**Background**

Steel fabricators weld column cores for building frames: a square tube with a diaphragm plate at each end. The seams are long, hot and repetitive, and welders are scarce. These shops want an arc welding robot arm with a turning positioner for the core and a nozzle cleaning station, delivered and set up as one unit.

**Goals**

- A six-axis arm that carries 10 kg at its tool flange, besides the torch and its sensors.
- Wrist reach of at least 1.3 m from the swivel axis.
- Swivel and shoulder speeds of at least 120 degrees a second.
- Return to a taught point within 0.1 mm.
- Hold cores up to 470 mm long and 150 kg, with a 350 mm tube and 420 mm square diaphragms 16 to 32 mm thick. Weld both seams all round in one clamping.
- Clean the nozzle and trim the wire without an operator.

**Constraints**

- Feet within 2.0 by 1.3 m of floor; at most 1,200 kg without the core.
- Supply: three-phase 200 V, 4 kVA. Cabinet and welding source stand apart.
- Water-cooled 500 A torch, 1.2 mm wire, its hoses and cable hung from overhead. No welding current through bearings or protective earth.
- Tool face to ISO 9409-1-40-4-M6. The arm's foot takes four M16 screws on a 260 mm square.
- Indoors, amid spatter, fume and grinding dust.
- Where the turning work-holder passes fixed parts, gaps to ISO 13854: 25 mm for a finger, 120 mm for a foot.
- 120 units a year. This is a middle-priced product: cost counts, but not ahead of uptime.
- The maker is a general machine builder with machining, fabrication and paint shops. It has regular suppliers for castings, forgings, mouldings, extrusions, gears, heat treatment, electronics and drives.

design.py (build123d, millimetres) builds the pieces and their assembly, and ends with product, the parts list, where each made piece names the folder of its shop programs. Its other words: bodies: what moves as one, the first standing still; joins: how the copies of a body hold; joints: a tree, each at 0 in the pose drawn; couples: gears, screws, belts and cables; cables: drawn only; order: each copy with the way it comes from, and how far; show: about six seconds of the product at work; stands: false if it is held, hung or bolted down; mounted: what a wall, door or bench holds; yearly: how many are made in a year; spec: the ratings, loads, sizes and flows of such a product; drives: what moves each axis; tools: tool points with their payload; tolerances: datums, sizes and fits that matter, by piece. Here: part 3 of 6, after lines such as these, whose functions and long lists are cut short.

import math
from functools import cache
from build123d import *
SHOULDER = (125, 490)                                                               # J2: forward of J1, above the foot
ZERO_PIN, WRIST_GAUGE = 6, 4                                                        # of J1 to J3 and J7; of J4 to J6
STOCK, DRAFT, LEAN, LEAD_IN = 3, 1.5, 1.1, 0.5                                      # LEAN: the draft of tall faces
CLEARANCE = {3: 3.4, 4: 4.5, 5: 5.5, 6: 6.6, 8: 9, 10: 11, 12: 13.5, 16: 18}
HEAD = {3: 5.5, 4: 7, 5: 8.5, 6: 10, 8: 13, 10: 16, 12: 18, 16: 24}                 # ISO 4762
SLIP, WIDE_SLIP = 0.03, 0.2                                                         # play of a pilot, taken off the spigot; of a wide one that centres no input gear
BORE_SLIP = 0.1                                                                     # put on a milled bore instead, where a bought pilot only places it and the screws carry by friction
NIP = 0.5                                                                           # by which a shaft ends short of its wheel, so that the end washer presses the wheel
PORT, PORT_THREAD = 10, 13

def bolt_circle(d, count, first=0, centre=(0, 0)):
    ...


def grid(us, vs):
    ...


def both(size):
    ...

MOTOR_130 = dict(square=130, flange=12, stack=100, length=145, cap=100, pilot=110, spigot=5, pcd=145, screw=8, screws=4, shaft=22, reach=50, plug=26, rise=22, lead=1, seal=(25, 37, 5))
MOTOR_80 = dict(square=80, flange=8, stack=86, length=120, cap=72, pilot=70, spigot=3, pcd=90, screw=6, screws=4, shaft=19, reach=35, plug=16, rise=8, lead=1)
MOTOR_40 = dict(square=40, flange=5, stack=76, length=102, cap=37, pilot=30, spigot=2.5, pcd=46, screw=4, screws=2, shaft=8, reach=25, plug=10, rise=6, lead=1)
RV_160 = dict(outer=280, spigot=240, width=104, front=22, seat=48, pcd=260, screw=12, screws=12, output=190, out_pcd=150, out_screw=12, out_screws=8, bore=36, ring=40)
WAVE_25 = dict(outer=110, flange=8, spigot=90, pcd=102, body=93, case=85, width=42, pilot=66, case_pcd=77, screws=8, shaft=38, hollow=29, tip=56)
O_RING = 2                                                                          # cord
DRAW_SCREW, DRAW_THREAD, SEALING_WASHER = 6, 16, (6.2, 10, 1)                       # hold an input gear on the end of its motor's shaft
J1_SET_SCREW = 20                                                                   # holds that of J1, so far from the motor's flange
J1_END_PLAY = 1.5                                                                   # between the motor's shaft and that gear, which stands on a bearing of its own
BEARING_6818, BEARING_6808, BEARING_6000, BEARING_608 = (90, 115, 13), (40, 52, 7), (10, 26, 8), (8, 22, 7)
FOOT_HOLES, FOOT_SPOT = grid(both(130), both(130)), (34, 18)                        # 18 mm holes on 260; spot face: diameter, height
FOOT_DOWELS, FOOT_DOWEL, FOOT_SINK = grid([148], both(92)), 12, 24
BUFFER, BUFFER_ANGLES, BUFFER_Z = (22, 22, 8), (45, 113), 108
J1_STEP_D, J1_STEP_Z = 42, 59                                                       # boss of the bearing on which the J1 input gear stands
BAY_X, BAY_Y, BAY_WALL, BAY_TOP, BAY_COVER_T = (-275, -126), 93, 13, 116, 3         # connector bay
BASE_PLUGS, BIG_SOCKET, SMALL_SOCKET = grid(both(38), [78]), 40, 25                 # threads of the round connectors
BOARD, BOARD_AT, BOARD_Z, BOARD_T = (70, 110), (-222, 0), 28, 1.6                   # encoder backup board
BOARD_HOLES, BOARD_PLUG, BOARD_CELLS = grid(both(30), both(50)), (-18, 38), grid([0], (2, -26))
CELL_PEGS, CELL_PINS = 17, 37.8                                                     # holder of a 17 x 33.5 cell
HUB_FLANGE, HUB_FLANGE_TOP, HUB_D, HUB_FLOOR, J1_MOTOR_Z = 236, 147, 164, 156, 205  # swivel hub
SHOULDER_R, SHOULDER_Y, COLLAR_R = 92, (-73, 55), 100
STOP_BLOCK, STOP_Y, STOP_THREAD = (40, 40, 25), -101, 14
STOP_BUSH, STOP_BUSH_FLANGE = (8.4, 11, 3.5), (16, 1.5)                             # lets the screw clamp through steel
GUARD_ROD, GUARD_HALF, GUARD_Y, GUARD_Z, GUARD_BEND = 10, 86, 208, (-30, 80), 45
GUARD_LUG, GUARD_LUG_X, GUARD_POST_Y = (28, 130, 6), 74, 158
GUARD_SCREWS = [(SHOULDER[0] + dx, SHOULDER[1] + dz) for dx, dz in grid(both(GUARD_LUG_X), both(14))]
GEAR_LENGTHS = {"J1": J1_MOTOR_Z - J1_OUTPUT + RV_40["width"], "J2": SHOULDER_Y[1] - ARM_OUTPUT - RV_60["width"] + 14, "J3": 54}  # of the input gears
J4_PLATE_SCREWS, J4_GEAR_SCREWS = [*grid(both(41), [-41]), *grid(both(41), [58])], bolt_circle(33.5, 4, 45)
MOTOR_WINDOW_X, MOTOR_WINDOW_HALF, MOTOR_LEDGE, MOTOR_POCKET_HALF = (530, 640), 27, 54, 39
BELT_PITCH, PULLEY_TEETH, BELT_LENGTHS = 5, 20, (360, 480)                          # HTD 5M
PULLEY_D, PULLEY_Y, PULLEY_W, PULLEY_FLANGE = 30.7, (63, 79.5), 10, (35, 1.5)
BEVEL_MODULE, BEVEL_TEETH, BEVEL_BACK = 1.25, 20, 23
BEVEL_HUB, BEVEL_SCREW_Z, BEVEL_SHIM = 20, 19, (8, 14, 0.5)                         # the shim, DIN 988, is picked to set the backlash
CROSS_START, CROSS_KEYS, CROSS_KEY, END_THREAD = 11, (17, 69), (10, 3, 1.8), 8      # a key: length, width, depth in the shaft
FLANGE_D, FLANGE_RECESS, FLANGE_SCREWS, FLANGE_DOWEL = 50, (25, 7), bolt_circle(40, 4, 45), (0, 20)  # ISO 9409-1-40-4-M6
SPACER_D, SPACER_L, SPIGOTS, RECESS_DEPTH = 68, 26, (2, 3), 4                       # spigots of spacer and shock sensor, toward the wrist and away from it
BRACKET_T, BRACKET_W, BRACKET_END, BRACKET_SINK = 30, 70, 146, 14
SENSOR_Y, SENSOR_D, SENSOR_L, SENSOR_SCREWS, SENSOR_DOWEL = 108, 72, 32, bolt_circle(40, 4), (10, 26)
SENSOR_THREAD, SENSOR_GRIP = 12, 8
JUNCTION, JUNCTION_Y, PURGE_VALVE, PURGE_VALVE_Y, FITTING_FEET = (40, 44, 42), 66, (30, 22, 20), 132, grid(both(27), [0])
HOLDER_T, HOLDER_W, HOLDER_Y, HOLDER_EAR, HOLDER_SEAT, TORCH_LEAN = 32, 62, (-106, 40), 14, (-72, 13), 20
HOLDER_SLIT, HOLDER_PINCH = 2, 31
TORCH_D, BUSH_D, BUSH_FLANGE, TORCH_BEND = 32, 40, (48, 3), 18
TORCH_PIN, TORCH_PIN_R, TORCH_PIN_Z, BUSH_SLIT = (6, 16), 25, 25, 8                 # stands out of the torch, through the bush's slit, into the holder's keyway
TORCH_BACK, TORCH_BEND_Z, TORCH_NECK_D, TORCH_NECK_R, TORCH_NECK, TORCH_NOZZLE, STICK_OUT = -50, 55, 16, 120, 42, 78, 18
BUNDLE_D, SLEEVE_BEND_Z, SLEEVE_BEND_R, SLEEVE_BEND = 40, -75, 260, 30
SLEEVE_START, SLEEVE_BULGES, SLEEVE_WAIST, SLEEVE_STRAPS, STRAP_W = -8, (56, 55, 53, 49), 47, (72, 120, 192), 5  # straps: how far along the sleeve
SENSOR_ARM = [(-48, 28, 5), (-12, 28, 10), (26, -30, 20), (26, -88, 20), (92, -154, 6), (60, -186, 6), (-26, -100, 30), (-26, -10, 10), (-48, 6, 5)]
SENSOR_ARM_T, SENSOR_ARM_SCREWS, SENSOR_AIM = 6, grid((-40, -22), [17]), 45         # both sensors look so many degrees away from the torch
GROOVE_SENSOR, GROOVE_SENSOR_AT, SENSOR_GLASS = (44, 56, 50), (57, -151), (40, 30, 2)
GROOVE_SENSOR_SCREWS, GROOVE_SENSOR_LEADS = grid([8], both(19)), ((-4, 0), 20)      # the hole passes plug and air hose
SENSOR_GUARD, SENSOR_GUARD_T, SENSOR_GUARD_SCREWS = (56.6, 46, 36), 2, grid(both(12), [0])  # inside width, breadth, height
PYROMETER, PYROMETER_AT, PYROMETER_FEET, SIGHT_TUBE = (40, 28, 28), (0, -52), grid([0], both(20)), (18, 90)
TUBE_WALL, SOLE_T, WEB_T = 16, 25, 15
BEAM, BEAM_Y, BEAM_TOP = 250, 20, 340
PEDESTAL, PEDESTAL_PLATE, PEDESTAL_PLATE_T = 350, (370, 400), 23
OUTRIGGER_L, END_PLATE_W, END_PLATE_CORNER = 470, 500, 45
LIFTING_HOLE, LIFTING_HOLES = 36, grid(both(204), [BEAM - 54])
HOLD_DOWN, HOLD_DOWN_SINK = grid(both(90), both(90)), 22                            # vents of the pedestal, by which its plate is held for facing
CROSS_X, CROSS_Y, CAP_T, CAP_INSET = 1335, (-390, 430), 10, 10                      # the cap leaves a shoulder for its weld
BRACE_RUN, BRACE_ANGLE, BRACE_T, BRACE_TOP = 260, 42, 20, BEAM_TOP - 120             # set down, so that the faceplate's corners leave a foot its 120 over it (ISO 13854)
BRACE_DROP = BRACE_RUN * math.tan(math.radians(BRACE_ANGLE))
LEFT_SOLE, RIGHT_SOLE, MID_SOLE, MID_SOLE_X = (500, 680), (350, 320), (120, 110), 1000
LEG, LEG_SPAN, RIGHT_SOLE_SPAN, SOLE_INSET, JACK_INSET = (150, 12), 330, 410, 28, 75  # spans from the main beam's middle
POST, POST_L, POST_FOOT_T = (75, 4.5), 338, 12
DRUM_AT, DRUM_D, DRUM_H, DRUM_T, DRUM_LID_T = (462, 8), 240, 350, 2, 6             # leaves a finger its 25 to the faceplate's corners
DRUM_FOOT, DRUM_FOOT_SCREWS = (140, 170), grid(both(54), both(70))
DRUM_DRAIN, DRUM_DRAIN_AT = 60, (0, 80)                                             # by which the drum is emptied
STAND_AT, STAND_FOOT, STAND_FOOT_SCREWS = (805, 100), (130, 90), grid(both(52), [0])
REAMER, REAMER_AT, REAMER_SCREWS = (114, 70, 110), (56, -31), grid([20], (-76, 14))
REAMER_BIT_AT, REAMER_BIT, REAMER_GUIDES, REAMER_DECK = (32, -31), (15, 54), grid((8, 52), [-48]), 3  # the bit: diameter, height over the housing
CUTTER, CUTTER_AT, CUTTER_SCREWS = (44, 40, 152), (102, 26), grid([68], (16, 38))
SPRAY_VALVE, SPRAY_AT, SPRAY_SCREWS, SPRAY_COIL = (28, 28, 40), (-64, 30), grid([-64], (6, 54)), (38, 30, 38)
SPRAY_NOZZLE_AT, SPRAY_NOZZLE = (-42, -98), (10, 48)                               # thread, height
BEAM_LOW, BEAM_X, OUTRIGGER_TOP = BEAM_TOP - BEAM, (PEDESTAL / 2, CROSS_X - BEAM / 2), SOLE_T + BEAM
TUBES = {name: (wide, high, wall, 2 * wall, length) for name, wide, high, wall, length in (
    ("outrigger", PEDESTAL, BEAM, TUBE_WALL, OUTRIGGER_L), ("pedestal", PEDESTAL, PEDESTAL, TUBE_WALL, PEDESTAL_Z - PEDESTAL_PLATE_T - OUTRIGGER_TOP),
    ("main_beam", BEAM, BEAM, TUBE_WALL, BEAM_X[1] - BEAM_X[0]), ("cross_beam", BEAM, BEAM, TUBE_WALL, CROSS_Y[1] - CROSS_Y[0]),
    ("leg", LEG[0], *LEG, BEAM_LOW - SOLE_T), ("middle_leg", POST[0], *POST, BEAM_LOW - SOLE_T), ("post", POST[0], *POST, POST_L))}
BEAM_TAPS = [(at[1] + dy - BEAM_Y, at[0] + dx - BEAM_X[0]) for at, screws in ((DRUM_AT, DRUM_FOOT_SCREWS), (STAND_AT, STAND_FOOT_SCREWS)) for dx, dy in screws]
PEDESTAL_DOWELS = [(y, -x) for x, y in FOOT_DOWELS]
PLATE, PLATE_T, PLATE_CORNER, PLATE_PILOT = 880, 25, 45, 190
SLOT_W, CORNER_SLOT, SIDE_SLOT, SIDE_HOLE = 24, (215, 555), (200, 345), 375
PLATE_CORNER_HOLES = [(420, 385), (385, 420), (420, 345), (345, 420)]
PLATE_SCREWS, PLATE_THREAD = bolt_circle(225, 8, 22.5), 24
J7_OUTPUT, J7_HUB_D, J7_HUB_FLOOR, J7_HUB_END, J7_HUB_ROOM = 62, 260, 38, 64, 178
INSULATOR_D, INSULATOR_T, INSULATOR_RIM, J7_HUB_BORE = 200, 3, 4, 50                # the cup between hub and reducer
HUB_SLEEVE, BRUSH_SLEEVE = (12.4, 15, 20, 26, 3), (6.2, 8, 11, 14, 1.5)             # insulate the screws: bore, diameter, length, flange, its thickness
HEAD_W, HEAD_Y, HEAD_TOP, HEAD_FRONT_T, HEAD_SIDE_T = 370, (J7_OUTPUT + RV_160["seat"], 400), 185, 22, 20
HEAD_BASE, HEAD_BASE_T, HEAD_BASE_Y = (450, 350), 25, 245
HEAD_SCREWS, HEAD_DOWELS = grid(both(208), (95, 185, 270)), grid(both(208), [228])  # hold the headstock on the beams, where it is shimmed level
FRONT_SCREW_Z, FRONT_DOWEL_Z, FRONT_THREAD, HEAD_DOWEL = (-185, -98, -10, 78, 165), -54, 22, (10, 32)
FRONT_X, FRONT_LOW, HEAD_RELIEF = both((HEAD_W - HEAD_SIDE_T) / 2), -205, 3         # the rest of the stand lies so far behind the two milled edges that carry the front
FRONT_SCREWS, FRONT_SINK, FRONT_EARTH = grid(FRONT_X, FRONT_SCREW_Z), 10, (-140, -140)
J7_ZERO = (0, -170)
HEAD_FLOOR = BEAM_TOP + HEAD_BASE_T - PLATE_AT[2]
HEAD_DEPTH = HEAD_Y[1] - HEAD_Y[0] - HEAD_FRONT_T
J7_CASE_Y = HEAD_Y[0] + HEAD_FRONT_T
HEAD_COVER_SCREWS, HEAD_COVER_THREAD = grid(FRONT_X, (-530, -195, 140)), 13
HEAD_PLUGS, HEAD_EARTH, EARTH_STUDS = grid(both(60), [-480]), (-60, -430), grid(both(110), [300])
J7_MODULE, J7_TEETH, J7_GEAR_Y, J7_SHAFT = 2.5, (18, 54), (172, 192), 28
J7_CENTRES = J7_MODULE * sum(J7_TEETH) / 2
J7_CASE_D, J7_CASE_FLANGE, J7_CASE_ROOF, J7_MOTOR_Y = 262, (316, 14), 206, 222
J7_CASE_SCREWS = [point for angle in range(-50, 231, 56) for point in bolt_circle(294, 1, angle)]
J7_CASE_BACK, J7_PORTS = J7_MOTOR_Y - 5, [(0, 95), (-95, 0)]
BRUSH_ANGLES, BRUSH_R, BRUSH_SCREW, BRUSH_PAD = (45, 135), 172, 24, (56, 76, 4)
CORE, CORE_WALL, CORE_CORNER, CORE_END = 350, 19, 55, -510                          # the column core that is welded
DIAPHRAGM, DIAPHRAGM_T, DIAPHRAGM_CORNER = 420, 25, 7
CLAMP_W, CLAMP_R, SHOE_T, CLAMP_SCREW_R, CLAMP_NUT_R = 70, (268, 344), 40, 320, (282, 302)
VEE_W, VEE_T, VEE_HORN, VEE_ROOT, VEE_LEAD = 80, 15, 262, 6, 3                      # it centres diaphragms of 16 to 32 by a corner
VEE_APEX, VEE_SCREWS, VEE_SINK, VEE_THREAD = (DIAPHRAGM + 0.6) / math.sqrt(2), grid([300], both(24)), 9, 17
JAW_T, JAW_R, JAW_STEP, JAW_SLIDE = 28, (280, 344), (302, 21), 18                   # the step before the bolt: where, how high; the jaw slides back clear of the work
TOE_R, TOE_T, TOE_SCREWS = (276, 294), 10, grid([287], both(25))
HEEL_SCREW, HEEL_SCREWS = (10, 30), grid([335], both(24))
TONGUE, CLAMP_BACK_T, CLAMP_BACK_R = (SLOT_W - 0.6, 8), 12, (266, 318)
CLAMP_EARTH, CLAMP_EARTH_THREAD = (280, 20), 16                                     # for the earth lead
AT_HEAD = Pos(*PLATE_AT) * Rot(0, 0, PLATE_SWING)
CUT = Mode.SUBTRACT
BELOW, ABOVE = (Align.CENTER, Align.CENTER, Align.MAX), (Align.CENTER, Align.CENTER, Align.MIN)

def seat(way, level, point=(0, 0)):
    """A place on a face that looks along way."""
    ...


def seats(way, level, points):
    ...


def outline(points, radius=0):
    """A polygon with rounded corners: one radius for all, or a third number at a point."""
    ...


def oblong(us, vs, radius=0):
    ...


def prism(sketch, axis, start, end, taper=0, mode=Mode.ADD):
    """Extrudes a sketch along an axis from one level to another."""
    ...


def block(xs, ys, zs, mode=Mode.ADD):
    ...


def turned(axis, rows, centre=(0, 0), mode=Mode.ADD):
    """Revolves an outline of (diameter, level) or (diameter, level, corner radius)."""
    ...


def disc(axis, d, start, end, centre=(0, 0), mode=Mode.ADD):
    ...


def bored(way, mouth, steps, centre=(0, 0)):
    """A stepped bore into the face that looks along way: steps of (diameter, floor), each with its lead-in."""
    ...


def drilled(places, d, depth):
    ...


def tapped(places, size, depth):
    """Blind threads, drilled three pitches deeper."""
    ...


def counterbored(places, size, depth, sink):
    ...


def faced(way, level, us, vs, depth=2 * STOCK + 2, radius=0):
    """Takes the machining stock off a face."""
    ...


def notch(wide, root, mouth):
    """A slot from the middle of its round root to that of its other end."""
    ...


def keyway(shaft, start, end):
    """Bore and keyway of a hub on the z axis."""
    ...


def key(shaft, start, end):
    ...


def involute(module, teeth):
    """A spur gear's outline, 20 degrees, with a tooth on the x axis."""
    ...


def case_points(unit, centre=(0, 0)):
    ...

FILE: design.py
def bracket_outline():
    half = BRACKET_W / 2
    return outline([(-half, -half, half - 1), (half, -half, half - 1), (half, BRACKET_END, 10), (-half, BRACKET_END, 10)])


def on_sensor(points):
    return [(x, y + SENSOR_Y) for x, y in points]


def fitting_feet():
    return [(x, y) for x, _ in FITTING_FEET for y in (JUNCTION_Y, PURGE_VALVE_Y)]


def make_torch_bracket():
    """Its upper face is z = 0. The shock sensor hangs under its far end; junction block and purge valve stand on it."""
    with BuildPart() as part:
        prism(bracket_outline(), "Z", 0, BRACKET_T)
        bored("-Z", 0, [(FLANGE_RECESS[0], RECESS_DEPTH)])
        drilled([seat("-Z", 0, FLANGE_DOWEL)], 6, 7)
        counterbored(seats("+Z", BRACKET_T, FLANGE_SCREWS), 6, BRACKET_T, BRACKET_SINK)
        bored("+Z", BRACKET_T, [(FLANGE_RECESS[0], BRACKET_T - RECESS_DEPTH)], (0, SENSOR_Y))
        drilled(seats("+Z", BRACKET_T, on_sensor([SENSOR_DOWEL])), 4, 7)
        counterbored(seats("-Z", 0, on_sensor(FLANGE_SCREWS)), 6, BRACKET_T, BRACKET_SINK)
        tapped(seats("-Z", 0, fitting_feet()), 5, 12)
    return part.part


def holder_outline():
    half, (back, end), ear = HOLDER_W / 2, HOLDER_Y, HOLDER_EAR
    side = [(half, back, half - 1), (half, 8, 16), (ear, BUSH_D / 2 + 2, 7), (ear, end, 3)]
    return outline([*side, *((-x, *rest) for x, *rest in side[::-1])])


def holder_seat():
    """The shock sensor's place on the holder's slope; z goes into the holder."""
    return Pos(0, *HOLDER_SEAT) * Rot(-TORCH_LEAN, 0, 0)


def into_slope(points):
    return [holder_seat() * at for at in seats("-Z", 0, points)]


def make_torch_holder():
    """A wedge that stands the torch upright when the wrist leans; its split eye grips the insulating bush."""
    d, c = FLANGE_RECESS[0], LEAD_IN
    with BuildPart() as recess:
        turned("Z", [(0, -c), (d + 4 * c, -c), (d, c), (d, RECESS_DEPTH), (0, RECESS_DEPTH)])
    with BuildPart() as part:
        prism(holder_outline(), "Z", 0, HOLDER_T)
        split(bisect_by=Plane(holder_seat()))
        add(holder_seat() * recess.part, mode=CUT)
        drilled(into_slope(SENSOR_SCREWS), 6, HOLDER_T)
        drilled(into_slope([SENSOR_DOWEL]), 4, 7)
        bored("+Z", HOLDER_T, [(BUSH_D, 0)])
        prism(notch(TORCH_PIN[0], (0, -TORCH_PIN_R), (0, 0)), "Z", TORCH_PIN_Z - TORCH_PIN[0], HOLDER_T, mode=CUT)
        block(both(HOLDER_SLIT / 2), (0, HOLDER_Y[1]), (0, HOLDER_T), CUT)
        drilled([seat("-X", -HOLDER_EAR, (HOLDER_PINCH, HOLDER_T / 2))], CLEARANCE[6], HOLDER_EAR)
        drilled([seat("-X", 0, (HOLDER_PINCH, HOLDER_T / 2))], 6, HOLDER_EAR)
        tapped(seats("+X", HOLDER_W / 2, SENSOR_ARM_SCREWS), 5, 12)
    return part.part


def make_insulating_bush():
    """Keeps the welding current out of the arm."""
    d, (flange, thick) = BUSH_D - SLIP, BUSH_FLANGE
    top = HOLDER_T + thick
    with BuildPart() as part:
        turned("Z", [(TORCH_D, 0), (d - 1, 0), (d, 0.5), (d, HOLDER_T), (flange, HOLDER_T), (flange, top), (TORCH_D + 1, top), (TORCH_D, top - 0.5)])
        block(both(BUSH_SLIT / 2), (-BUSH_D, 0), (0, top), CUT)
    return part.part


def aimed(at):
    """A sensor's place on its arm; it looks along x."""
    return Pos(*at) * Rot(0, 0, SENSOR_AIM)


def on_sensor_arm(at, points):
    return [tuple((aimed(at) * Pos(*point)).position)[:2] for point in points]


def sensor_arm_holes():
    """For the screws that pass through it, for those of the pyrometer, and for the groove sensor's leads."""
    return (([*SENSOR_ARM_SCREWS, *on_sensor_arm(GROOVE_SENSOR_AT, GROOVE_SENSOR_SCREWS)], CLEARANCE[5]), (on_sensor_arm(PYROMETER_AT, PYROMETER_FEET), 4),
            (on_sensor_arm(GROOVE_SENSOR_AT, GROOVE_SENSOR_LEADS[:1]), GROOVE_SENSOR_LEADS[1]))


def make_sensor_arm():
    """Rises behind the torch's sleeve, and holds both sensors out of the spatter."""
    return plate(outline(SENSOR_ARM), SENSOR_ARM_T, sensor_arm_holes())


def make_sensor_guard():
    """A channel over the back and the sides of the groove sensor, on which the torch bundle rubs."""
    (inside, broad, high), t = SENSOR_GUARD, SENSOR_GUARD_T
    side = [(inside / 2 + t, 0, 2 * t), (inside / 2 + t, high), (inside / 2, high), (inside / 2, t, t)]
    with BuildPart() as part:
        prism(outline([*side, *((-x, *rest) for x, *rest in side[::-1])]), "Y", *both(broad / 2))
        drilled(seats("+Z", t, SENSOR_GUARD_SCREWS), CLEARANCE[4], t)
    return part.part


def make_stop_block():
    """Moulded, 90 Shore A. Its bush squeezes the floor by an eighth, and the screw's head lies 12 under its face."""
    high, floor, room = STOP_BLOCK[2], STOP_BUSH[2] + 0.5, STOP_BUSH_FLANGE[0] + 1
    with BuildPart() as part:
        prism(centred(STOP_BLOCK, 4), "Z", 0, high, DRAFT)
        fillet(part.edges().group_by(Axis.Z)[-1], 2)
        turned("Z", [(0, 0), (STOP_BUSH[1] - 0.6, 0), (STOP_BUSH[1] - 0.4, floor), (room, floor), (room + 1, high), (0, high)], mode=CUT)
    return part.part


def make_skirt_buffer():
    return plate(centred(BUFFER, 3), BUFFER[2], [([(0, 0)], CLEARANCE[5] + 0.5)])


def make_guard_hoop():
    start = SHOULDER_Y[1] + GUARD_LUG[2]
    with BuildPart() as part:
        with BuildLine() as path:
            FilletPolyline((-GUARD_HALF, start), (-GUARD_HALF, GUARD_Y), (GUARD_HALF, GUARD_Y), (GUARD_HALF, start), radius=GUARD_BEND)
        with BuildSketch(Plane((-GUARD_HALF, start, 0), z_dir=(0, 1, 0))):
            Circle(GUARD_ROD / 2)
        sweep(path=path.wire())
    return part.part


def make_guard_post():
    with BuildPart() as part:
        Cylinder(GUARD_ROD / 2, GUARD_Z[1] - GUARD_Z[0] - GUARD_ROD, align=ABOVE)
    return part.part


def plate(sketch, thick, holes=()):
    """A flat piece from z = 0 up; holes: (points, diameter)."""
    with BuildPart() as part:
        prism(sketch, "Z", 0, thick)
        for points, d in holes:
            drilled(seats("+Z", thick, points), d, thick)
    return part.part


def centred(size, radius):
    return oblong(both(size[0] / 2), both(size[1] / 2), radius)


def make_guard_lug():
    """Turned over, it is the other."""
    return plate(Pos(6, sum(GUARD_Z) / 2) * centred(GUARD_LUG, 4), GUARD_LUG[2], [([(0, z - SHOULDER[1]) for _, z in GUARD_SCREWS[:2]], CLEARANCE[6])])


# ---- Frame ----------------------------------------------------------------------------------------------------
def box_tube(wide, high, wall, corner, length):
    """Along z from 0."""
    with BuildPart() as part:
        with BuildSketch():
            RectangleRounded(wide, high, corner)
            add(centred((wide - 2 * wall, high - 2 * wall), max(corner - wall, 0)), mode=CUT)
        extrude(amount=length)
    return part.part


def make_outrigger():
    return box_tube(*TUBES["outrigger"])


def make_end_plate():
    """Closes the outrigger; the slings are shackled to its holes."""
    half, cut = END_PLATE_W / 2, END_PLATE_CORNER
    side = [(half, 0, 2), (half, BEAM - cut, 6), (half - cut, BEAM, 6)]
    return plate(outline([*side, *((-x, *rest) for x, *rest in side[::-1])]), SOLE_T, [(LIFTING_HOLES, LIFTING_HOLE)])


def make_pedestal():
    return box_tube(*TUBES["pedestal"])


def head_seats(beam, points):
    """Those of the headstock's holes that lie over the main beam (0) or the cross beam (1), in that beam's coordinates."""
    return [beam_places()[beam].inverse() * AT_HEAD * Pos(x, y, HEAD_FLOOR - HEAD_BASE_T) for x, y in points if (x > 0) == beam]


def beam_places():
    return seat("+X", BEAM_X[0], (BEAM_Y, BEAM_TOP - BEAM / 2)), seat("-Y", CROSS_Y[1], (CROSS_X, BEAM_TOP - BEAM / 2))


def make_main_beam():
    """Its +y side is the top."""
    with BuildPart() as part:
        add(box_tube(*TUBES["main_beam"]))
        drilled(seats("+Y", BEAM / 2, BEAM_TAPS), 10, TUBE_WALL)
        drilled(head_seats(0, HEAD_SCREWS), 16, TUBE_WALL)
        drilled(head_seats(0, HEAD_DOWELS), HEAD_DOWEL[0], TUBE_WALL)
    return part.part


def make_cross_beam():
    with BuildPart() as part:
        add(box_tube(*TUBES["cross_beam"]))
        drilled(head_seats(1, HEAD_SCREWS), 16, TUBE_WALL)
        drilled(head_seats(1, HEAD_DOWELS), HEAD_DOWEL[0], TUBE_WALL)
    return part.part


def make_leg():
    return box_tube(*TUBES["leg"])


def make_middle_leg():
    return box_tube(*TUBES["middle_leg"])


def make_post():
    return box_tube(*TUBES["post"])


def make_pedestal_plate():
    with BuildPart() as part:
        add(plate(centred(PEDESTAL_PLATE, 6), PEDESTAL_PLATE_T, [(FOOT_HOLES, 16), (PEDESTAL_DOWELS, FOOT_DOWEL)]))
        with Locations(*seats("+Z", PEDESTAL_PLATE_T, HOLD_DOWN)):
            CounterSinkHole(CLEARANCE[8] / 2, HOLD_DOWN_SINK / 2, PEDESTAL_PLATE_T, 90)
    return part.part


def jack_points(size, ends):
    return grid(both(size[0] / 2 - JACK_INSET - 25), [end * (size[1] / 2 - SOLE_INSET) for end in ends])


def sole(size, ends):
    anchors = grid(both(size[0] / 2 - SOLE_INSET), both(size[1] / 2 - SOLE_INSET))
    return plate(centred(size, 12), SOLE_T, [(anchors, 22), (jack_points(size, ends), 16)])


def make_left_sole():
    return sole(LEFT_SOLE, both(1))


def make_right_sole():
    return sole(RIGHT_SOLE, [-1])


def make_middle_sole():
    return plate(centred(MID_SOLE, 8), SOLE_T)


def make_beam_cap():
    return plate(centred([BEAM - 2 * CAP_INSET] * 2, 2 * TUBE_WALL - CAP_INSET), CAP_T)


def make_brace_plate():
    return plate(outline([(0, 0), (BRACE_RUN, 0), (BRACE_RUN, -BRACE_DROP)]), BRACE_T)


def make_drum_foot():
    return plate(centred(DRUM_FOOT, 6), POST_FOOT_T, [(DRUM_FOOT_SCREWS, CLEARANCE[10] + 1)])


def make_stand_foot():
    return plate(centred(STAND_FOOT, 6), POST_FOOT_T, [(STAND_FOOT_SCREWS, CLEARANCE[10] + 1)])


def make_stand_cap():
    """Top of the tool stand behind the faceplate."""
    return plate(centred((POST[0] + 10, POST[0] + 10), 8), DRUM_LID_T)


def make_post_gusset():
    return plate(outline([(0, 0), (50, 0), (50, 10), (10, 80), (0, 80)]), DRUM_LID_T)


def make_drum_shell():
    with BuildPart() as part:
        turned("Z", [(DRUM_D - 2 * DRUM_T, 0), (DRUM_D, 0), (DRUM_D, DRUM_H), (DRUM_D - 2 * DRUM_T, DRUM_H)])
    return part.part


def drum_disc(holes):
    with BuildSketch() as sketch:
        Circle(DRUM_D / 2 - DRUM_T - 0.1)
    return plate(sketch.sketch, DRUM_LID_T, holes)

def make_drum_floor():
    return drum_disc([([DRUM_DRAIN_AT], DRUM_DRAIN)])


def make_drum_lid():
    """Spatter falls from the reamer through its hole into the drum."""
    return drum_disc([([REAMER_BIT_AT], 50), ([*REAMER_SCREWS, *CUTTER_SCREWS, *SPRAY_SCREWS], 6), ([SPRAY_NOZZLE_AT], SPRAY_NOZZLE[0])])


# ---- Positioner -----------------------------------------------------------------------------------------------
def make_head_base():
    return plate(Pos(0, HEAD_BASE_Y) * centred(HEAD_BASE, 10), HEAD_BASE_T, [(HEAD_SCREWS, CLEARANCE[16]), (HEAD_DOWELS, HEAD_DOWEL[0])])


def brush_points():
    turn = [math.radians(a) for a in BRUSH_ANGLES]
    return [(BRUSH_R * math.cos(t) - s * math.sin(t), BRUSH_R * math.sin(t) + s * math.cos(t)) for t in turn for s in both(BRUSH_SCREW)]


def head_front_threads():
    return (case_points(RV_160), RV_160["screw"]), (J7_CASE_SCREWS, 10), (brush_points(), 6), ([FRONT_EARTH], 5)


def head_front_pins():
    return (grid(FRONT_X, [FRONT_DOWEL_Z]), HEAD_DOWEL[0]), ([J7_ZERO], ZERO_PIN)


def make_head_front():
    """Faced on both sides and screwed to the welded stand; its +z side carries the J7 reducer."""
    with BuildPart() as part:
        prism(oblong(both(HEAD_W / 2 + 3), (FRONT_LOW, HEAD_TOP + WEB_T), 3), "Z", 0, HEAD_FRONT_T)
        bored("+Z", HEAD_FRONT_T, [(RV_160["spigot"], 0)])
        for points, d in (*head_front_threads(), *head_front_pins()):
            drilled(seats("+Z", HEAD_FRONT_T, points), d, HEAD_FRONT_T)
        counterbored(seats("+Z", HEAD_FRONT_T, FRONT_SCREWS), 8, HEAD_FRONT_T, FRONT_SINK)
    return part.part


def head_side_seats():
    return seats("+X", HEAD_DEPTH, [(z, HEAD_SIDE_T / 2) for _, z in HEAD_COVER_SCREWS[:3]])


def front_edge_seats(*heights):
    return seats("-X", 0, grid(heights, [HEAD_SIDE_T / 2]))


def head_side_outline(stock=0):
    return outline([(HEAD_RELIEF, HEAD_FLOOR), (HEAD_DEPTH, HEAD_FLOOR), (HEAD_DEPTH, HEAD_TOP), (-stock, HEAD_TOP), (-stock, FRONT_LOW), (HEAD_RELIEF, FRONT_LOW)])


def make_head_side():
    with BuildPart() as part:
        prism(head_side_outline(), "Z", 0, HEAD_SIDE_T)
        tapped(head_side_seats(), 6, HEAD_COVER_THREAD)
        tapped(front_edge_seats(*FRONT_SCREW_Z), 8, FRONT_THREAD)
        drilled(front_edge_seats(FRONT_DOWEL_Z), HEAD_DOWEL[0], HEAD_DOWEL[1] / 2 + 1)
    return part.part


def make_head_top():
    return plate(oblong(both(HEAD_W / 2), (J7_CASE_Y + HEAD_RELIEF, HEAD_Y[1])), WEB_T, [(EARTH_STUDS, 10)])


def make_head_apron():
    """Closes the stand under its front."""
    return plate(oblong(both(HEAD_W / 2 - HEAD_SIDE_T), (HEAD_FLOOR, FRONT_LOW + 5)), HEAD_SIDE_T)


def make_head_gusset():
    return plate(outline([(0, 0), (35, 0), (35, 15), (12, 130), (0, 130)]), WEB_T)


def make_head_cover():
    """Back of the headstock."""
    return plate(oblong(both(HEAD_W / 2), (HEAD_FLOOR + 12, HEAD_TOP), 4), BAY_COVER_T, [(HEAD_COVER_SCREWS, CLEARANCE[6]), (HEAD_PLUGS, SMALL_SOCKET + 0.5), ([HEAD_EARTH], CLEARANCE[5])])


@cache
def gear_case_casting():
    y, (flange, t), room = J7_CASE_Y, J7_CASE_FLANGE, RV_160["spigot"] - 2 * STOCK
    with BuildPart() as part:
        turned("Y", [(0, y - STOCK), (flange, y - STOCK), (flange - 1, y + t + 2, 2), (J7_CASE_D + 2, y + t + 2, 4), (J7_CASE_D - 2, J7_CASE_BACK, 10), (0, J7_CASE_BACK)])
        prism(Pos(0, -J7_CENTRES) * centred((140, 140), 22), "Y", y - STOCK, J7_MOTOR_Y + STOCK, DRAFT)
        turned("Y", [(0, y - STOCK - 1), (room + 3, y - STOCK - 1), (room, J7_CASE_ROOF, 4), (0, J7_CASE_ROOF)], mode=CUT)
    return part.part


def make_gear_case():
    """Closes the J7 gear stage and carries its motor; centred and sealed on the reducer."""
    motor = (0, -J7_CENTRES)
    with BuildPart() as part:
        add(gear_case_casting())
        faced("-Y", J7_CASE_Y, both(200), both(200))
        faced("+Y", J7_MOTOR_Y, both(200), both(200))
        bored("-Y", J7_CASE_Y, [(RV_160["spigot"], J7_OUTPUT + RV_160["width"] + 1)])
        bored("+Y", J7_MOTOR_Y, [(MOTOR_130["pilot"], J7_MOTOR_Y - 6), (52, J7_CASE_ROOF - 6)], motor)
        tapped(seats("+Y", J7_MOTOR_Y, bolt_circle(MOTOR_130["pcd"], 4, 45, motor)), MOTOR_130["screw"], 18)
        counterbored(seats("+Y", J7_CASE_Y + J7_CASE_FLANGE[1] + 2, J7_CASE_SCREWS), 10, J7_CASE_FLANGE[1] + 2, 2)
        drilled(seats("+Y", J7_CASE_BACK, J7_PORTS), PORT, J7_CASE_BACK - J7_CASE_ROOF)
    return part.part


def make_faceplate_hub():
    """z is the depth behind the faceplate's face; the earth brushes run on its rim."""
    c, pilot = LEAD_IN, PLATE_PILOT - WIDE_SLIP
    with BuildPart() as part:
        turned("Z", [(0, 8), (pilot - 2 * c, 8), (pilot, 8 + c), (pilot, PLATE_T), (J7_HUB_D - 2, PLATE_T), (J7_HUB_D, PLATE_T + 1), (J7_HUB_D, J7_HUB_END), (0, J7_HUB_END)])
        bored("+Z", J7_HUB_END, [(INSULATOR_D, J7_OUTPUT - INSULATOR_T)])
        bored("-Z", 8, [(J7_HUB_ROOM, J7_HUB_FLOOR), (J7_HUB_BORE, J7_OUTPUT)])
        drilled(seats("-Z", J7_HUB_FLOOR, output_points(RV_160)), HUB_SLEEVE[1] + 0.5, J7_OUTPUT - J7_HUB_FLOOR)
        tapped(seats("-Z", PLATE_T, PLATE_SCREWS), 12, PLATE_THREAD)
    return part.part


def make_hub_insulator():
    """Centres the hub on the reducer's output, and keeps the welding current out of its bearings."""
    c, d, top = LEAD_IN, INSULATOR_D - WIDE_SLIP, INSULATOR_T + INSULATOR_RIM
    with BuildPart() as part:
        turned("Z", [(0, 0), (d - 2 * c, 0), (d, c), (d, top), (0, top)])
        bored("+Z", top, [(RV_160["output"] + BORE_SLIP, INSULATOR_T), (J7_HUB_BORE - 10, 0)])
        drilled(seats("+Z", INSULATOR_T, output_points(RV_160)), CLEARANCE[RV_160["out_screw"]], INSULATOR_T)
    return part.part


def make_brush_pad():
    """Insulates a brush holder from the headstock."""
    return plate(centred(BRUSH_PAD, 6), BRUSH_PAD[2], [(grid([0], both(BRUSH_SCREW)), BRUSH_SLEEVE[1] + 0.5)])


def cut_corners(side, corner):
    a, b = side / 2, side / 2 - corner
    return [(a, -b), (a, b), (b, a), (-b, a), (-a, b), (-a, -b), (-b, -a), (b, -a)]


def make_faceplate():
    """Its face is z = 0, its back below."""
    with BuildPart() as part:
        with BuildSketch():
            add(outline(cut_corners(PLATE, PLATE_CORNER), 12))
            for (inner, outer), first in ((CORNER_SLOT, 45), (SIDE_SLOT, 0)):
                with PolarLocations((inner + outer) / 2, 4, first):
                    SlotOverall(outer - inner, SLOT_W, mode=CUT)
        extrude(amount=-PLATE_T)
        bored("+Z", 0, [(PLATE_PILOT, -PLATE_T)])
        counterbored(seats("+Z", 0, PLATE_SCREWS), 12, PLATE_T, 13)
        drilled(seats("+Z", 0, bolt_circle(2 * SIDE_HOLE, 4)), 16, PLATE_T)
        drilled([seat("+Z", 0, J7_ZERO)], ZERO_PIN, PLATE_T)
        drilled([Rot(0, 0, 90 * k) * seat("+Z", 0, at) for k in range(4) for at in PLATE_CORNER_HOLES], 10, PLATE_T)
    return part.part


def make_clamp_body():
    """x runs along the slot, z out of the faceplate; the diaphragm's corner lies on it."""
    with BuildPart() as part:
        block(CLAMP_R, both(CLAMP_W / 2), (0, SHOE_T))
        block(CLAMP_R, both(TONGUE[0] / 2), (-TONGUE[1], 0))
        tapped(seats("-Z", -TONGUE[1], grid(CLAMP_NUT_R, [0])), 12, 24)
        drilled([seat("+Z", SHOE_T, (CLAMP_SCREW_R, 0))], 12, SHOE_T + TONGUE[1])
        tapped(seats("+Z", SHOE_T, VEE_SCREWS), 8, VEE_THREAD)
        tapped([seat("-Y", -CLAMP_W / 2, CLAMP_EARTH)], 10, CLAMP_EARTH_THREAD)
    return part.part


def vee_notch(wider=0):
    """The square corner that takes the work, with its flanks so much further out."""
    apex = VEE_APEX + wider * math.sqrt(2)
    return outline([(apex, 0, VEE_ROOT + wider), (apex - VEE_W, VEE_W), (apex - VEE_W, -VEE_W)])


def vee_outline():
    return oblong((VEE_HORN, CLAMP_R[1]), both(VEE_W / 2), 2) - vee_notch()


def make_clamp_vee():
    with BuildPart() as part:
        prism(vee_outline(), "Z", 0, VEE_T)
        prism(vee_notch(VEE_LEAD), "Z", VEE_T, VEE_T - VEE_LEAD, 45, CUT)
        drilled([seat("+Z", VEE_T, (CLAMP_SCREW_R, 0))], CLEARANCE[12], VEE_T)
        counterbored(seats("+Z", VEE_T, VEE_SCREWS), 8, VEE_T, VEE_SINK)
    return part.part


def jaw_slot():
    return (CLAMP_SCREW_R, 0), (CLAMP_SCREW_R - JAW_SLIDE, 0)


def make_clamp_jaw():
    """A strap clamp: it rests on its two heel screws and, by its toe, on the corner of the diaphragm. The torch passes over its low nose."""
    (nose, back), (step, low) = JAW_R, JAW_STEP
    with BuildPart() as part:
        prism(outline([(nose, TOE_T), (TOE_R[1], TOE_T), (TOE_R[1], 0), (back, 0), (back, JAW_T), (step, JAW_T), (step, low), (nose, low)]), "Y", *both(CLAMP_W / 2))
        prism(notch(CLEARANCE[12], *jaw_slot()), "Z", 0, JAW_T, mode=CUT)
        drilled(seats("-Z", 0, HEEL_SCREWS), HEEL_SCREW[0], JAW_T)
        drilled(seats("+Z", low, TOE_SCREWS), CLEARANCE[6], low - TOE_T)
    return part.part


def make_clamp_toe():
    """Passes the welding current into the clamp, and is replaced when it is burnt."""
    return plate(oblong(TOE_R, both(CLAMP_W / 2), 2), TOE_T, [(TOE_SCREWS, 6)])


def make_clamp_back():
    return plate(oblong(CLAMP_BACK_R, both(30), 6), CLAMP_BACK_T, [(grid(CLAMP_NUT_R, [0]), CLEARANCE[12])])


def make_column_core():
    """The work: a square tube between two diaphragms."""
    with BuildPart() as part:
        for level in (SHOE_T, -CORE_END - DIAPHRAGM_T):
            prism(outline(cut_corners(DIAPHRAGM, DIAPHRAGM_CORNER)), "Z", level, level + DIAPHRAGM_T)
        add(Pos(0, 0, SHOE_T + DIAPHRAGM_T) * box_tube(CORE, CORE, CORE_WALL, CORE_CORNER, -CORE_END - 2 * DIAPHRAGM_T - SHOE_T))
        disc("Z", 20, SHOE_T, -CORE_END, mode=CUT)
    return part.part


def make_backup_board():
    """Feeds the arm's six encoders from two 3.6 V cells while the cabinet is off."""
    return plate(centred(BOARD, 3), BOARD_T, [([*BOARD_HOLES, *((x + peg, y) for x, y in BOARD_CELLS for peg in both(CELL_PEGS / 2))], 3.2)])


# ---- Bought parts, to their outer sizes -----------------------------------------------------------------------
@cache
def make_cap_screw(size, length):
    """ISO 4762."""
    head = HEAD[size]
    with BuildPart() as part:
        turned("Z", [(0, -length), (size - 0.8, -length), (size, 0.4 - length), (size, 0), (head, 0), (head, 0.9 * size), (head - 0.2 * size, size), (0, size)])
        with BuildSketch(Plane.XY.offset(size)):
            RegularPolygon(0.4 * size, 6, major_radius=False)
        extrude(amount=-0.55 * size, mode=CUT)
    return part.part


def make_set_screw(size, length):
    """ISO 4026."""
    with BuildPart() as part:
        turned("Z", [(0, -length), (size - 0.9, -length), (size, 0.45 - length), (size, 0), (0, 0)])
        with BuildSketch():
            RegularPolygon(size / 4, 6, major_radius=False)
        extrude(amount=-0.4 * length, mode=CUT)
    return part.part


def make_hexagon(flats, height, bore=0, shank=None):
    """ISO 4032 nut, or with shank = (size, length) ISO 4017 bolt."""
    with BuildPart() as part:
        with BuildSketch():
            RegularPolygon(flats / 2, 6, major_radius=False)
        extrude(amount=height)
        if shank:
            disc("Z", shank[0], -shank[1], 0)
        else:
            disc("Z", bore, 0, height, mode=CUT)
    return part.part


def make_locking_nut():
    """ISO 7040 M5, with its nylon ring."""
    with BuildPart() as part:
        add(make_hexagon(8, 4.7, 5))
        turned("Z", [(5, 4.7), (7.5, 4.7), (6.4, 6.2), (5, 6.2)])
    return part.part


def make_ring(bore, outer, width):
    with BuildPart() as part:
        turned("Z", [(bore, 0), (outer, 0), (outer, width), (bore, width)])
    return part.part


def make_dowel(d, length):
    """ISO 2338."""
    with BuildPart() as part:
        Cylinder(d / 2, length, align=ABOVE)
        chamfer(part.edges().filter_by(GeomType.CIRCLE), d / 10)
    return part.part


def make_bearing(size):
    """Inner and outer ring of a ball bearing."""
    bore, outer, width = size
    middle = bore + (outer - bore) / 3
    return make_ring(bore, middle, width), make_ring(middle + 0.1, outer, width)


def make_lip_seal(size):
    shaft, bore, width = size
    with BuildPart() as part:
        turned("Z", [(shaft, width / 2), (shaft + 2, 0), (bore, 0), (bore, width), (shaft + 2, width)])
    return part.part


def make_o_ring(unit):
    with BuildPart() as part:
        Torus(unit["spigot"] / 2 - 0.6 * O_RING + 0.2, O_RING / 2)
    return part.part


def make_parallel_key():
    """DIN 6885 A."""
    with BuildPart() as part:
        with BuildSketch(Plane.YZ):
            SlotOverall(CROSS_KEY[0], CROSS_KEY[1] - 0.01, rotation=90)
        extrude(amount=CROSS_KEY[1])
    return part.part


def motor_plugs(m):
    """Middles of the power and the encoder plug; with lead = 1 their cables leave toward the shaft."""
    x, half = m["square"] / 2 + m["rise"] / 2, 0.6 * m["plug"]
    return (x, -half, half - m["stack"]), (x, half, half + 4 - m["length"])


def rotor_outline(m, gap):
    """Magnet drum, brake disc and encoder disc on the shaft."""
    shaft, s, rows = m["shaft"] + 3 + gap, m["stack"], []
    for d, top, low in ((0.5, -0.18 * s, -0.72 * s), (0.6, -0.84 * s, -0.88 * s), (0.5, 14 - m["length"], 12 - m["length"])):
        rows += [(shaft, top + gap), (d * m["square"] + 4 * gap, top + gap), (d * m["square"] + 4 * gap, low - gap), (shaft, low - gap)]
    return [(0, m["spigot"]), (shaft, m["spigot"]), *rows[:-1], (0, rows[-1][1])]


def make_servo_stator(m):
    """Flange face at z = 0, the shaft toward +z."""
    side, flats = m["square"], m["pcd"] - HEAD[m["screw"]] - 2
    with BuildPart() as part:
        prism(centred((side, side), side / 12), "Z", -m["flange"], 0)
        with BuildSketch(Plane.XY.offset(-m["stack"])):
            Rectangle(side, side)
            Rectangle(flats, flats, rotation=45, mode=Mode.INTERSECT)
        extrude(amount=m["stack"] - m["flange"])
        turned("Z", [(0, -m["stack"]), (m["cap"], -m["stack"]), (m["cap"], -m["length"], side / 14), (0, -m["length"])])
        disc("Z", m["pilot"] - SLIP, 0, m["spigot"])
        for x, y, z in motor_plugs(m):
            block((side / 4 + 2, x + m["rise"] / 2), (y - m["plug"] / 2, y + m["plug"] / 2), (z - 0.6 * m["plug"], z + 0.6 * m["plug"]))
        drilled(seats("+Z", 0, bolt_circle(m["pcd"], m["screws"], 45)), CLEARANCE[m["screw"]], m["flange"])
        turned("Z", rotor_outline(m, 0.1), mode=CUT)
        if "seal" in m:
            drilled([seat("+Z", m["spigot"])], *m["seal"][1:])
    return part.part


def make_servo_rotor(m):
    with BuildPart() as part:
        turned("Z", rotor_outline(m, 0))
        disc("Z", m["shaft"], 0, m["reach"])
        if m is MOTOR_40:
            disc("Z", 10.5, 0, PULLEY_Y[0] - MOTOR_LEDGE)
            key(m["shaft"], 11, m["reach"] - 2)
            disc("Z", 3, m["reach"] - 8, m["reach"], mode=CUT)
        else:
            key(m["shaft"], 0.3 * m["reach"], m["reach"] - 2)
        if m in (MOTOR_130, MOTOR_80):
            drilled([seat("+Z", m["reach"])], DRAW_SCREW, DRAW_THREAD)
    return part.part


def carrier_outline(unit, gap):
    d, wide, w = unit["output"] - SLIP + gap, unit["output"] + 9 + gap, unit["width"]
    return [(0, 0), (d, 0), (d, gap - 16), (wide, gap - 16), (wide, 16 - w - gap), (d, 16 - w - gap), (d, -w), (0, -w)]


def make_cycloid_case(unit):
    """Output face at z = 0, the body below."""
    d, groove = unit["spigot"] - (WIDE_SLIP if unit is RV_160 else SLIP), -unit["seat"] - unit["ring"]
    with BuildPart() as part:
        turned("Z", [(0, -6), (d, -6), (d, -unit["front"]), (unit["outer"], -unit["front"]), (unit["outer"], -unit["seat"]), (d, -unit["seat"]),
                     (d, groove + 0.7 * O_RING), (d - 1.6 * O_RING, groove + 0.7 * O_RING), (d - 1.6 * O_RING, groove - 0.7 * O_RING), (d, groove - 0.7 * O_RING),
                     (d, 1 - unit["width"]), (d - 2, -unit["width"]), (0, -unit["width"])])
        turned("Z", carrier_outline(unit, 0.1), mode=CUT)
        drilled(seats("+Z", -unit["front"], case_points(unit)), CLEARANCE[unit["screw"]], unit["seat"] - unit["front"])
    return part.part


def output_points(unit):
    return bolt_circle(unit["out_pcd"], unit["out_screws"])


def output_depth(unit):
    return round(2.2 * unit["out_screw"])


def make_cycloid_output(unit):
    with BuildPart() as part:
        turned("Z", carrier_outline(unit, 0))
        disc("Z", unit["bore"], -unit["width"], -8 * (unit is RV_160), mode=CUT)
        if unit is RV_160:
            disc("Z", unit["bore"] + 12.1, -90.1, -69.9, mode=CUT)
        drilled(seats("+Z", 0, output_points(unit)), unit["out_screw"], output_depth(unit))
    return part.part


def make_input_gear(joint, m, seal):
    """Sold with its reducer, bored for the motor; in the motor's coordinates."""
    hub_end, length = m["reach"] + 9 if m is MOTOR_130 else m["reach"] + 5, GEAR_LENGTHS[joint]
    play = J1_END_PLAY if joint == "J1" else 0
    with BuildPart() as part:
        disc("Z", seal[0], m["spigot"] + 0.5 + play, hub_end)
        disc("Z", 20, hub_end, length - 12)
        prism(involute(1.5, 14), "Z", length - 12, length)
        keyway(m["shaft"], 0, m["reach"] + play)
        if joint == "J1":
            drilled([seat("+X", seal[0] / 2, (0, J1_SET_SCREW))], 6, seal[0] / 2)
            step, (journal, _, wide) = J1_MOTOR_Z - J1_STEP_Z, BEARING_6000
            turned("Z", [(0, length), (journal + 4, length), (journal + 4, step), (journal, step), (journal, step + wide - 1), (journal - 2, step + wide), (0, step + wide)])
        else:
            disc("Z", CLEARANCE[DRAW_SCREW], m["reach"], length, mode=CUT)
    return part.part


def make_j7_input_shaft():
    """Sold with the J7 reducer, in its own bearings; z as for the reducer."""
    shoulder, end = J7_OUTPUT - J7_GEAR_Y[0], J7_OUTPUT - J7_GEAR_Y[1] + NIP
    with BuildPart() as part:
        disc("Z", RV_160["bore"] - 0.1, shoulder, -30)
        disc("Z", RV_160["bore"] + 12, -90, -70)
        disc("Z", J7_SHAFT, end, shoulder)
        key(J7_SHAFT, end + 2, shoulder - 1)
        disc("Z", 8, end, end + 20, mode=CUT)
    return part.part


def wave_rooms(unit, gap):
    """Outlines of the output hub and of the wave generator with its shaft."""
    d, wide, deep = unit["output"] - SLIP + gap, unit["output"] + 9 + gap, -14
    hub = [(0, 0), (d, 0), (d, gap - 7), (wide, gap - 7), (wide, deep - gap), (0, deep - gap)]
    cam, shaft = unit["tail"] - 6 + gap, 10.5 + gap
    return hub, [(0, deep - 1 + 10 * gap), (cam, deep - 1 + 10 * gap), (cam, deep - 10 - gap), (shaft, deep - 10 - gap), (shaft, -unit["shoulder"]), (0, -unit["shoulder"])]


def make_wave_case(unit):
    d, tail = unit["spigot"] - SLIP, unit["tail"] - SLIP
    with BuildPart() as part:
        turned("Z", [(0, -unit["front"]), (d - 1, -unit["front"]), (d, -unit["front"] - 0.5), (d, -unit["seat"]), (unit["outer"], -unit["seat"]), (unit["outer"], -unit["back"]),
                     (tail, -unit["back"]), (tail, -unit["width"]), (0, -unit["width"])])
        for room in wave_rooms(unit, 0.1):
            turned("Z", room, mode=CUT)
        drilled(seats("+Z", -unit["seat"], bolt_circle(unit["pcd"], unit["screws"])), CLEARANCE[unit["screw"]], unit["back"] - unit["seat"])
    return part.part


def make_wave_output(unit):
    with BuildPart() as part:
        turned("Z", wave_rooms(unit, 0)[0])
        disc("Z", 8.1, -14, -8, mode=CUT)
        drilled(seats("+Z", 0, output_points(unit)), unit["out_screw"], output_depth(unit))
    return part.part


def make_wave_input(unit):
    with BuildPart() as part:
        turned("Z", wave_rooms(unit, 0)[1])
        disc("Z", 8, -unit["tip"], -8.1)
        key(8, 2 - unit["tip"], -unit["shoulder"] - 1)
        disc("Z", 3, -unit["tip"], 8 - unit["tip"], mode=CUT)
    return part.part


def make_j4_reducer():
    """Hollow-shaft strain wave unit: case, output ring, wave generator."""
    u = WAVE_25
    with BuildPart() as case:
        turned("Z", [(46, -12), (80, -12), (80, -20), (74, -20), (74, -27), (u["case"], -27), (u["case"], -u["width"]), (u["pilot"] - SLIP, -u["width"]), (u["pilot"] - SLIP, -u["width"] - 3),
                     (u["shaft"] + 0.1, -u["width"] - 3), (u["shaft"] + 0.1, -30), (62, -30), (62, -18), (46, -18)])
        drilled(seats("-Z", -u["width"], bolt_circle(u["case_pcd"], u["screws"], 22.5)), 4, 10)
    with BuildPart() as output:
        turned("Z", [(u["shaft"] + 0.1, 4), (u["spigot"] - SLIP, 4), (u["spigot"] - SLIP, 0), (u["outer"], 0), (u["outer"], -u["flange"]), (u["body"], -u["flange"]), (u["body"], -26),
                     (74.1, -26), (74.1, -20.1), (80.1, -20.1), (80.1, -11.9), (u["shaft"] + 0.1, -11.9)])
        drilled(seats("+Z", 0, bolt_circle(u["pcd"], u["screws"], 22.5)), CLEARANCE[4], u["flange"])
    with BuildPart() as shaft:
        d = u["shaft"] - SLIP
        turned("Z", [(u["hollow"], 3), (d, 3), (d, -18.1), (61.8, -18.1), (61.8, -29.9), (d, -29.9), (d, -u["tip"]), (u["hollow"], -u["tip"])])
        drilled(seats("-Z", -u["tip"], J4_GEAR_SCREWS), 3, 8)
    return case.part, output.part, shaft.part


def make_mitre_gear():
    """The apex is the origin, the hub toward +z."""
    m, r, face = BEVEL_MODULE, BEVEL_MODULE * BEVEL_TEETH / 2, 0.72
    k = math.sqrt(0.5)
    with BuildPart() as part:
        root = (r - 1.25 * m * k, r + 1.25 * m * k)
        turned("Z", [(0, CROSS_START), (13, CROSS_START), (2 * face * root[0], face * root[1]), (2 * root[0], root[1]), (BEVEL_HUB, root[1] + 1.4), (BEVEL_HUB, BEVEL_BACK), (0, BEVEL_BACK)])
        with BuildPart(mode=Mode.PRIVATE) as tooth:
            for f in (1, face):
                with BuildSketch(Plane((f * r, 0, f * r), x_dir=(0, 1, 0), z_dir=(1, 0, 1))):
                    add(outline([(f * m * u, f * m * v) for u, v in ((-0.9, 1.6), (-0.72, 0), (-0.3, -1), (0.3, -1), (0.72, 0), (0.9, 1.6))]))
            loft()
        with PolarLocations(0, BEVEL_TEETH):
            add(tooth.part)
        keyway(8, 0, BEVEL_BACK)
        drilled([seat("+Y", BEVEL_HUB / 2, (0, BEVEL_SCREW_Z))], 4, BEVEL_HUB / 2)
    return part.part


def make_belt(length):
    """Between pulleys at x = 0 and x = -centres."""
    centres = (length - PULLEY_TEETH * BELT_PITCH) / 2
    with BuildPart() as part:
        with BuildSketch():
            with Locations((-centres / 2, 0)):
                SlotCenterToCenter(centres, PULLEY_D + 3.4)
                SlotCenterToCenter(centres, PULLEY_D, mode=CUT)
        extrude(amount=PULLEY_W - 1)
    return part.part


def make_shock_sensor():
    """Its fixed side is z = 0; the sprung side gives way when the torch strikes."""
    d, pilot, (inner, outer), end = SENSOR_D, FLANGE_RECESS[0] - SLIP, SPIGOTS, SENSOR_L
    with BuildPart() as part:
        turned("Z", [(0, -inner), (pilot, -inner), (pilot, 0), (d, 0, 1), (d, 12), (d - 8, 14), (d - 8, 17), (d - 2, 19), (d - 2, 22), (d - 10, 24), (d - 10, end, 1), (pilot, end), (pilot, end + outer), (0, end + outer)])
        counterbored(seats("-Z", 0, SENSOR_SCREWS), 6, end, end - SENSOR_GRIP)
        drilled(seats("-Z", 0, FLANGE_SCREWS), 6, SENSOR_THREAD)
        drilled([seat("-Z", 0, SENSOR_DOWEL), seat("+Z", end, SENSOR_DOWEL)], 4.02, 7)
    return part.part


def torch_nozzle():
    """Where the nozzle starts: z along the wire."""
    return Pos(0, -TORCH_NECK_R, TORCH_BEND_Z) * Rot(TORCH_BEND, 0, 0) * Pos(0, TORCH_NECK_R, TORCH_NECK)


def make_torch():
    """Along z through the bush; the neck bends toward the axis of J6."""
    collar, neck, bend = HOLDER_T + BUSH_FLANGE[1], TORCH_NECK_D, TORCH_BEND_Z
    with BuildPart() as part:
        turned("Z", [(0, TORCH_BACK), (TORCH_D - 2, TORCH_BACK), (TORCH_D, TORCH_BACK + 2), (TORCH_D, collar), (BUSH_D, collar), (BUSH_D, collar + 10), (26, collar + 13), (24, bend - 2), (neck, bend - 1), (neck, bend), (0, bend)])
        with BuildSketch(Plane.XY.offset(bend)):
            Circle(neck / 2)
        revolve(axis=Axis((0, -TORCH_NECK_R, bend), (1, 0, 0)), revolution_arc=TORCH_BEND)
        with BuildPart(mode=Mode.PRIVATE) as nozzle:
            turned("Z", [(0, -TORCH_NECK), (neck, -TORCH_NECK), (neck, -14), (28, -12), (28, 10), (25, 12), (25, TORCH_NOZZLE - 22), (20, TORCH_NOZZLE), (16, TORCH_NOZZLE), (16, TORCH_NOZZLE - 14),
                         (7, TORCH_NOZZLE - 14), (5, TORCH_NOZZLE - 2), (1.2, TORCH_NOZZLE - 2), (1.2, TORCH_NOZZLE + STICK_OUT), (0, TORCH_NOZZLE + STICK_OUT)])
        add(torch_nozzle() * nozzle.part)
        drilled([seat("-Y", -TORCH_PIN_R, (0, TORCH_PIN_Z))], *TORCH_PIN)
    return part.part


def along_sleeve(run):
    """The place so far up the torch's sleeve, which starts straight and then bends toward the arm."""
    straight = min(run, SLEEVE_START - SLEEVE_BEND_Z)
    return Pos(0, -SLEEVE_BEND_R, SLEEVE_START - straight) * Rot(-math.degrees((run - straight) / SLEEVE_BEND_R), 0, 0) * Pos(0, SLEEVE_BEND_R, 0)


def sleeve_length():
    return SLEEVE_START - SLEEVE_BEND_Z + SLEEVE_BEND_R * math.radians(SLEEVE_BEND)


def make_torch_sleeve():
    """Padded leather round the torch's connectors and the end of the bundle; it bulges between its straps."""
    ends = [0, *(run + side for run in SLEEVE_STRAPS for side in both(STRAP_W / 2 + 0.5)), sleeve_length()]
    rings = [ring for start, end, d in zip(ends[::2], ends[1::2], SLEEVE_BULGES) for ring in (
        (start, SLEEVE_WAIST), (start + min(8, (end - start) / 3), d), (end - min(8, (end - start) / 3), d), (end, SLEEVE_WAIST))]
    with BuildPart() as part:
        for run, d in rings:
            with BuildSketch(Plane(along_sleeve(run))):
                Circle(d / 2)
        loft(ruled=True)
        disc("Z", TORCH_D - 0.4, TORCH_BACK, SLEEVE_START, mode=CUT)
        disc("Z", BUNDLE_D + 2, SLEEVE_BEND_Z, TORCH_BACK, mode=CUT)
        with BuildSketch(Plane.XY.offset(SLEEVE_BEND_Z)):
            Circle(BUNDLE_D / 2 + 1)
        revolve(axis=Axis((0, -SLEEVE_BEND_R, SLEEVE_BEND_Z), (-1, 0, 0)), revolution_arc=SLEEVE_BEND + 1, mode=CUT)
    return part.part


def groove_sensor_faces():
    """The middles of its window and of its back, both looking the way that it looks."""
    return [seat("+X", x, (0, -GROOVE_SENSOR[2] / 2)) for x in both(GROOVE_SENSOR[0] / 2)[::-1]]


def make_groove_sensor():
    """Hangs under z = 0; laser and camera look along +x, through the glass in its face."""
    window, back = groove_sensor_faces()
    with BuildPart() as part:
        prism(centred(GROOVE_SENSOR, 4), "Z", -GROOVE_SENSOR[2], 0)
        prism(centred([size - 12 for size in GROOVE_SENSOR], 3), "Z", -GROOVE_SENSOR[2], 1 - GROOVE_SENSOR[2], mode=CUT)
        extrude((window * centred(SENSOR_GLASS, 3)).faces(), -SENSOR_GLASS[2] - 1, mode=CUT)
        drilled([window * Pos(x, 0) for x in both(9)], 12, 8)
        drilled(seats("+Z", 0, GROOVE_SENSOR_SCREWS), 5, 12)
        drilled([back * at for at in seats("-Z", 0, SENSOR_GUARD_SCREWS)], 4, 10)
    return part.part
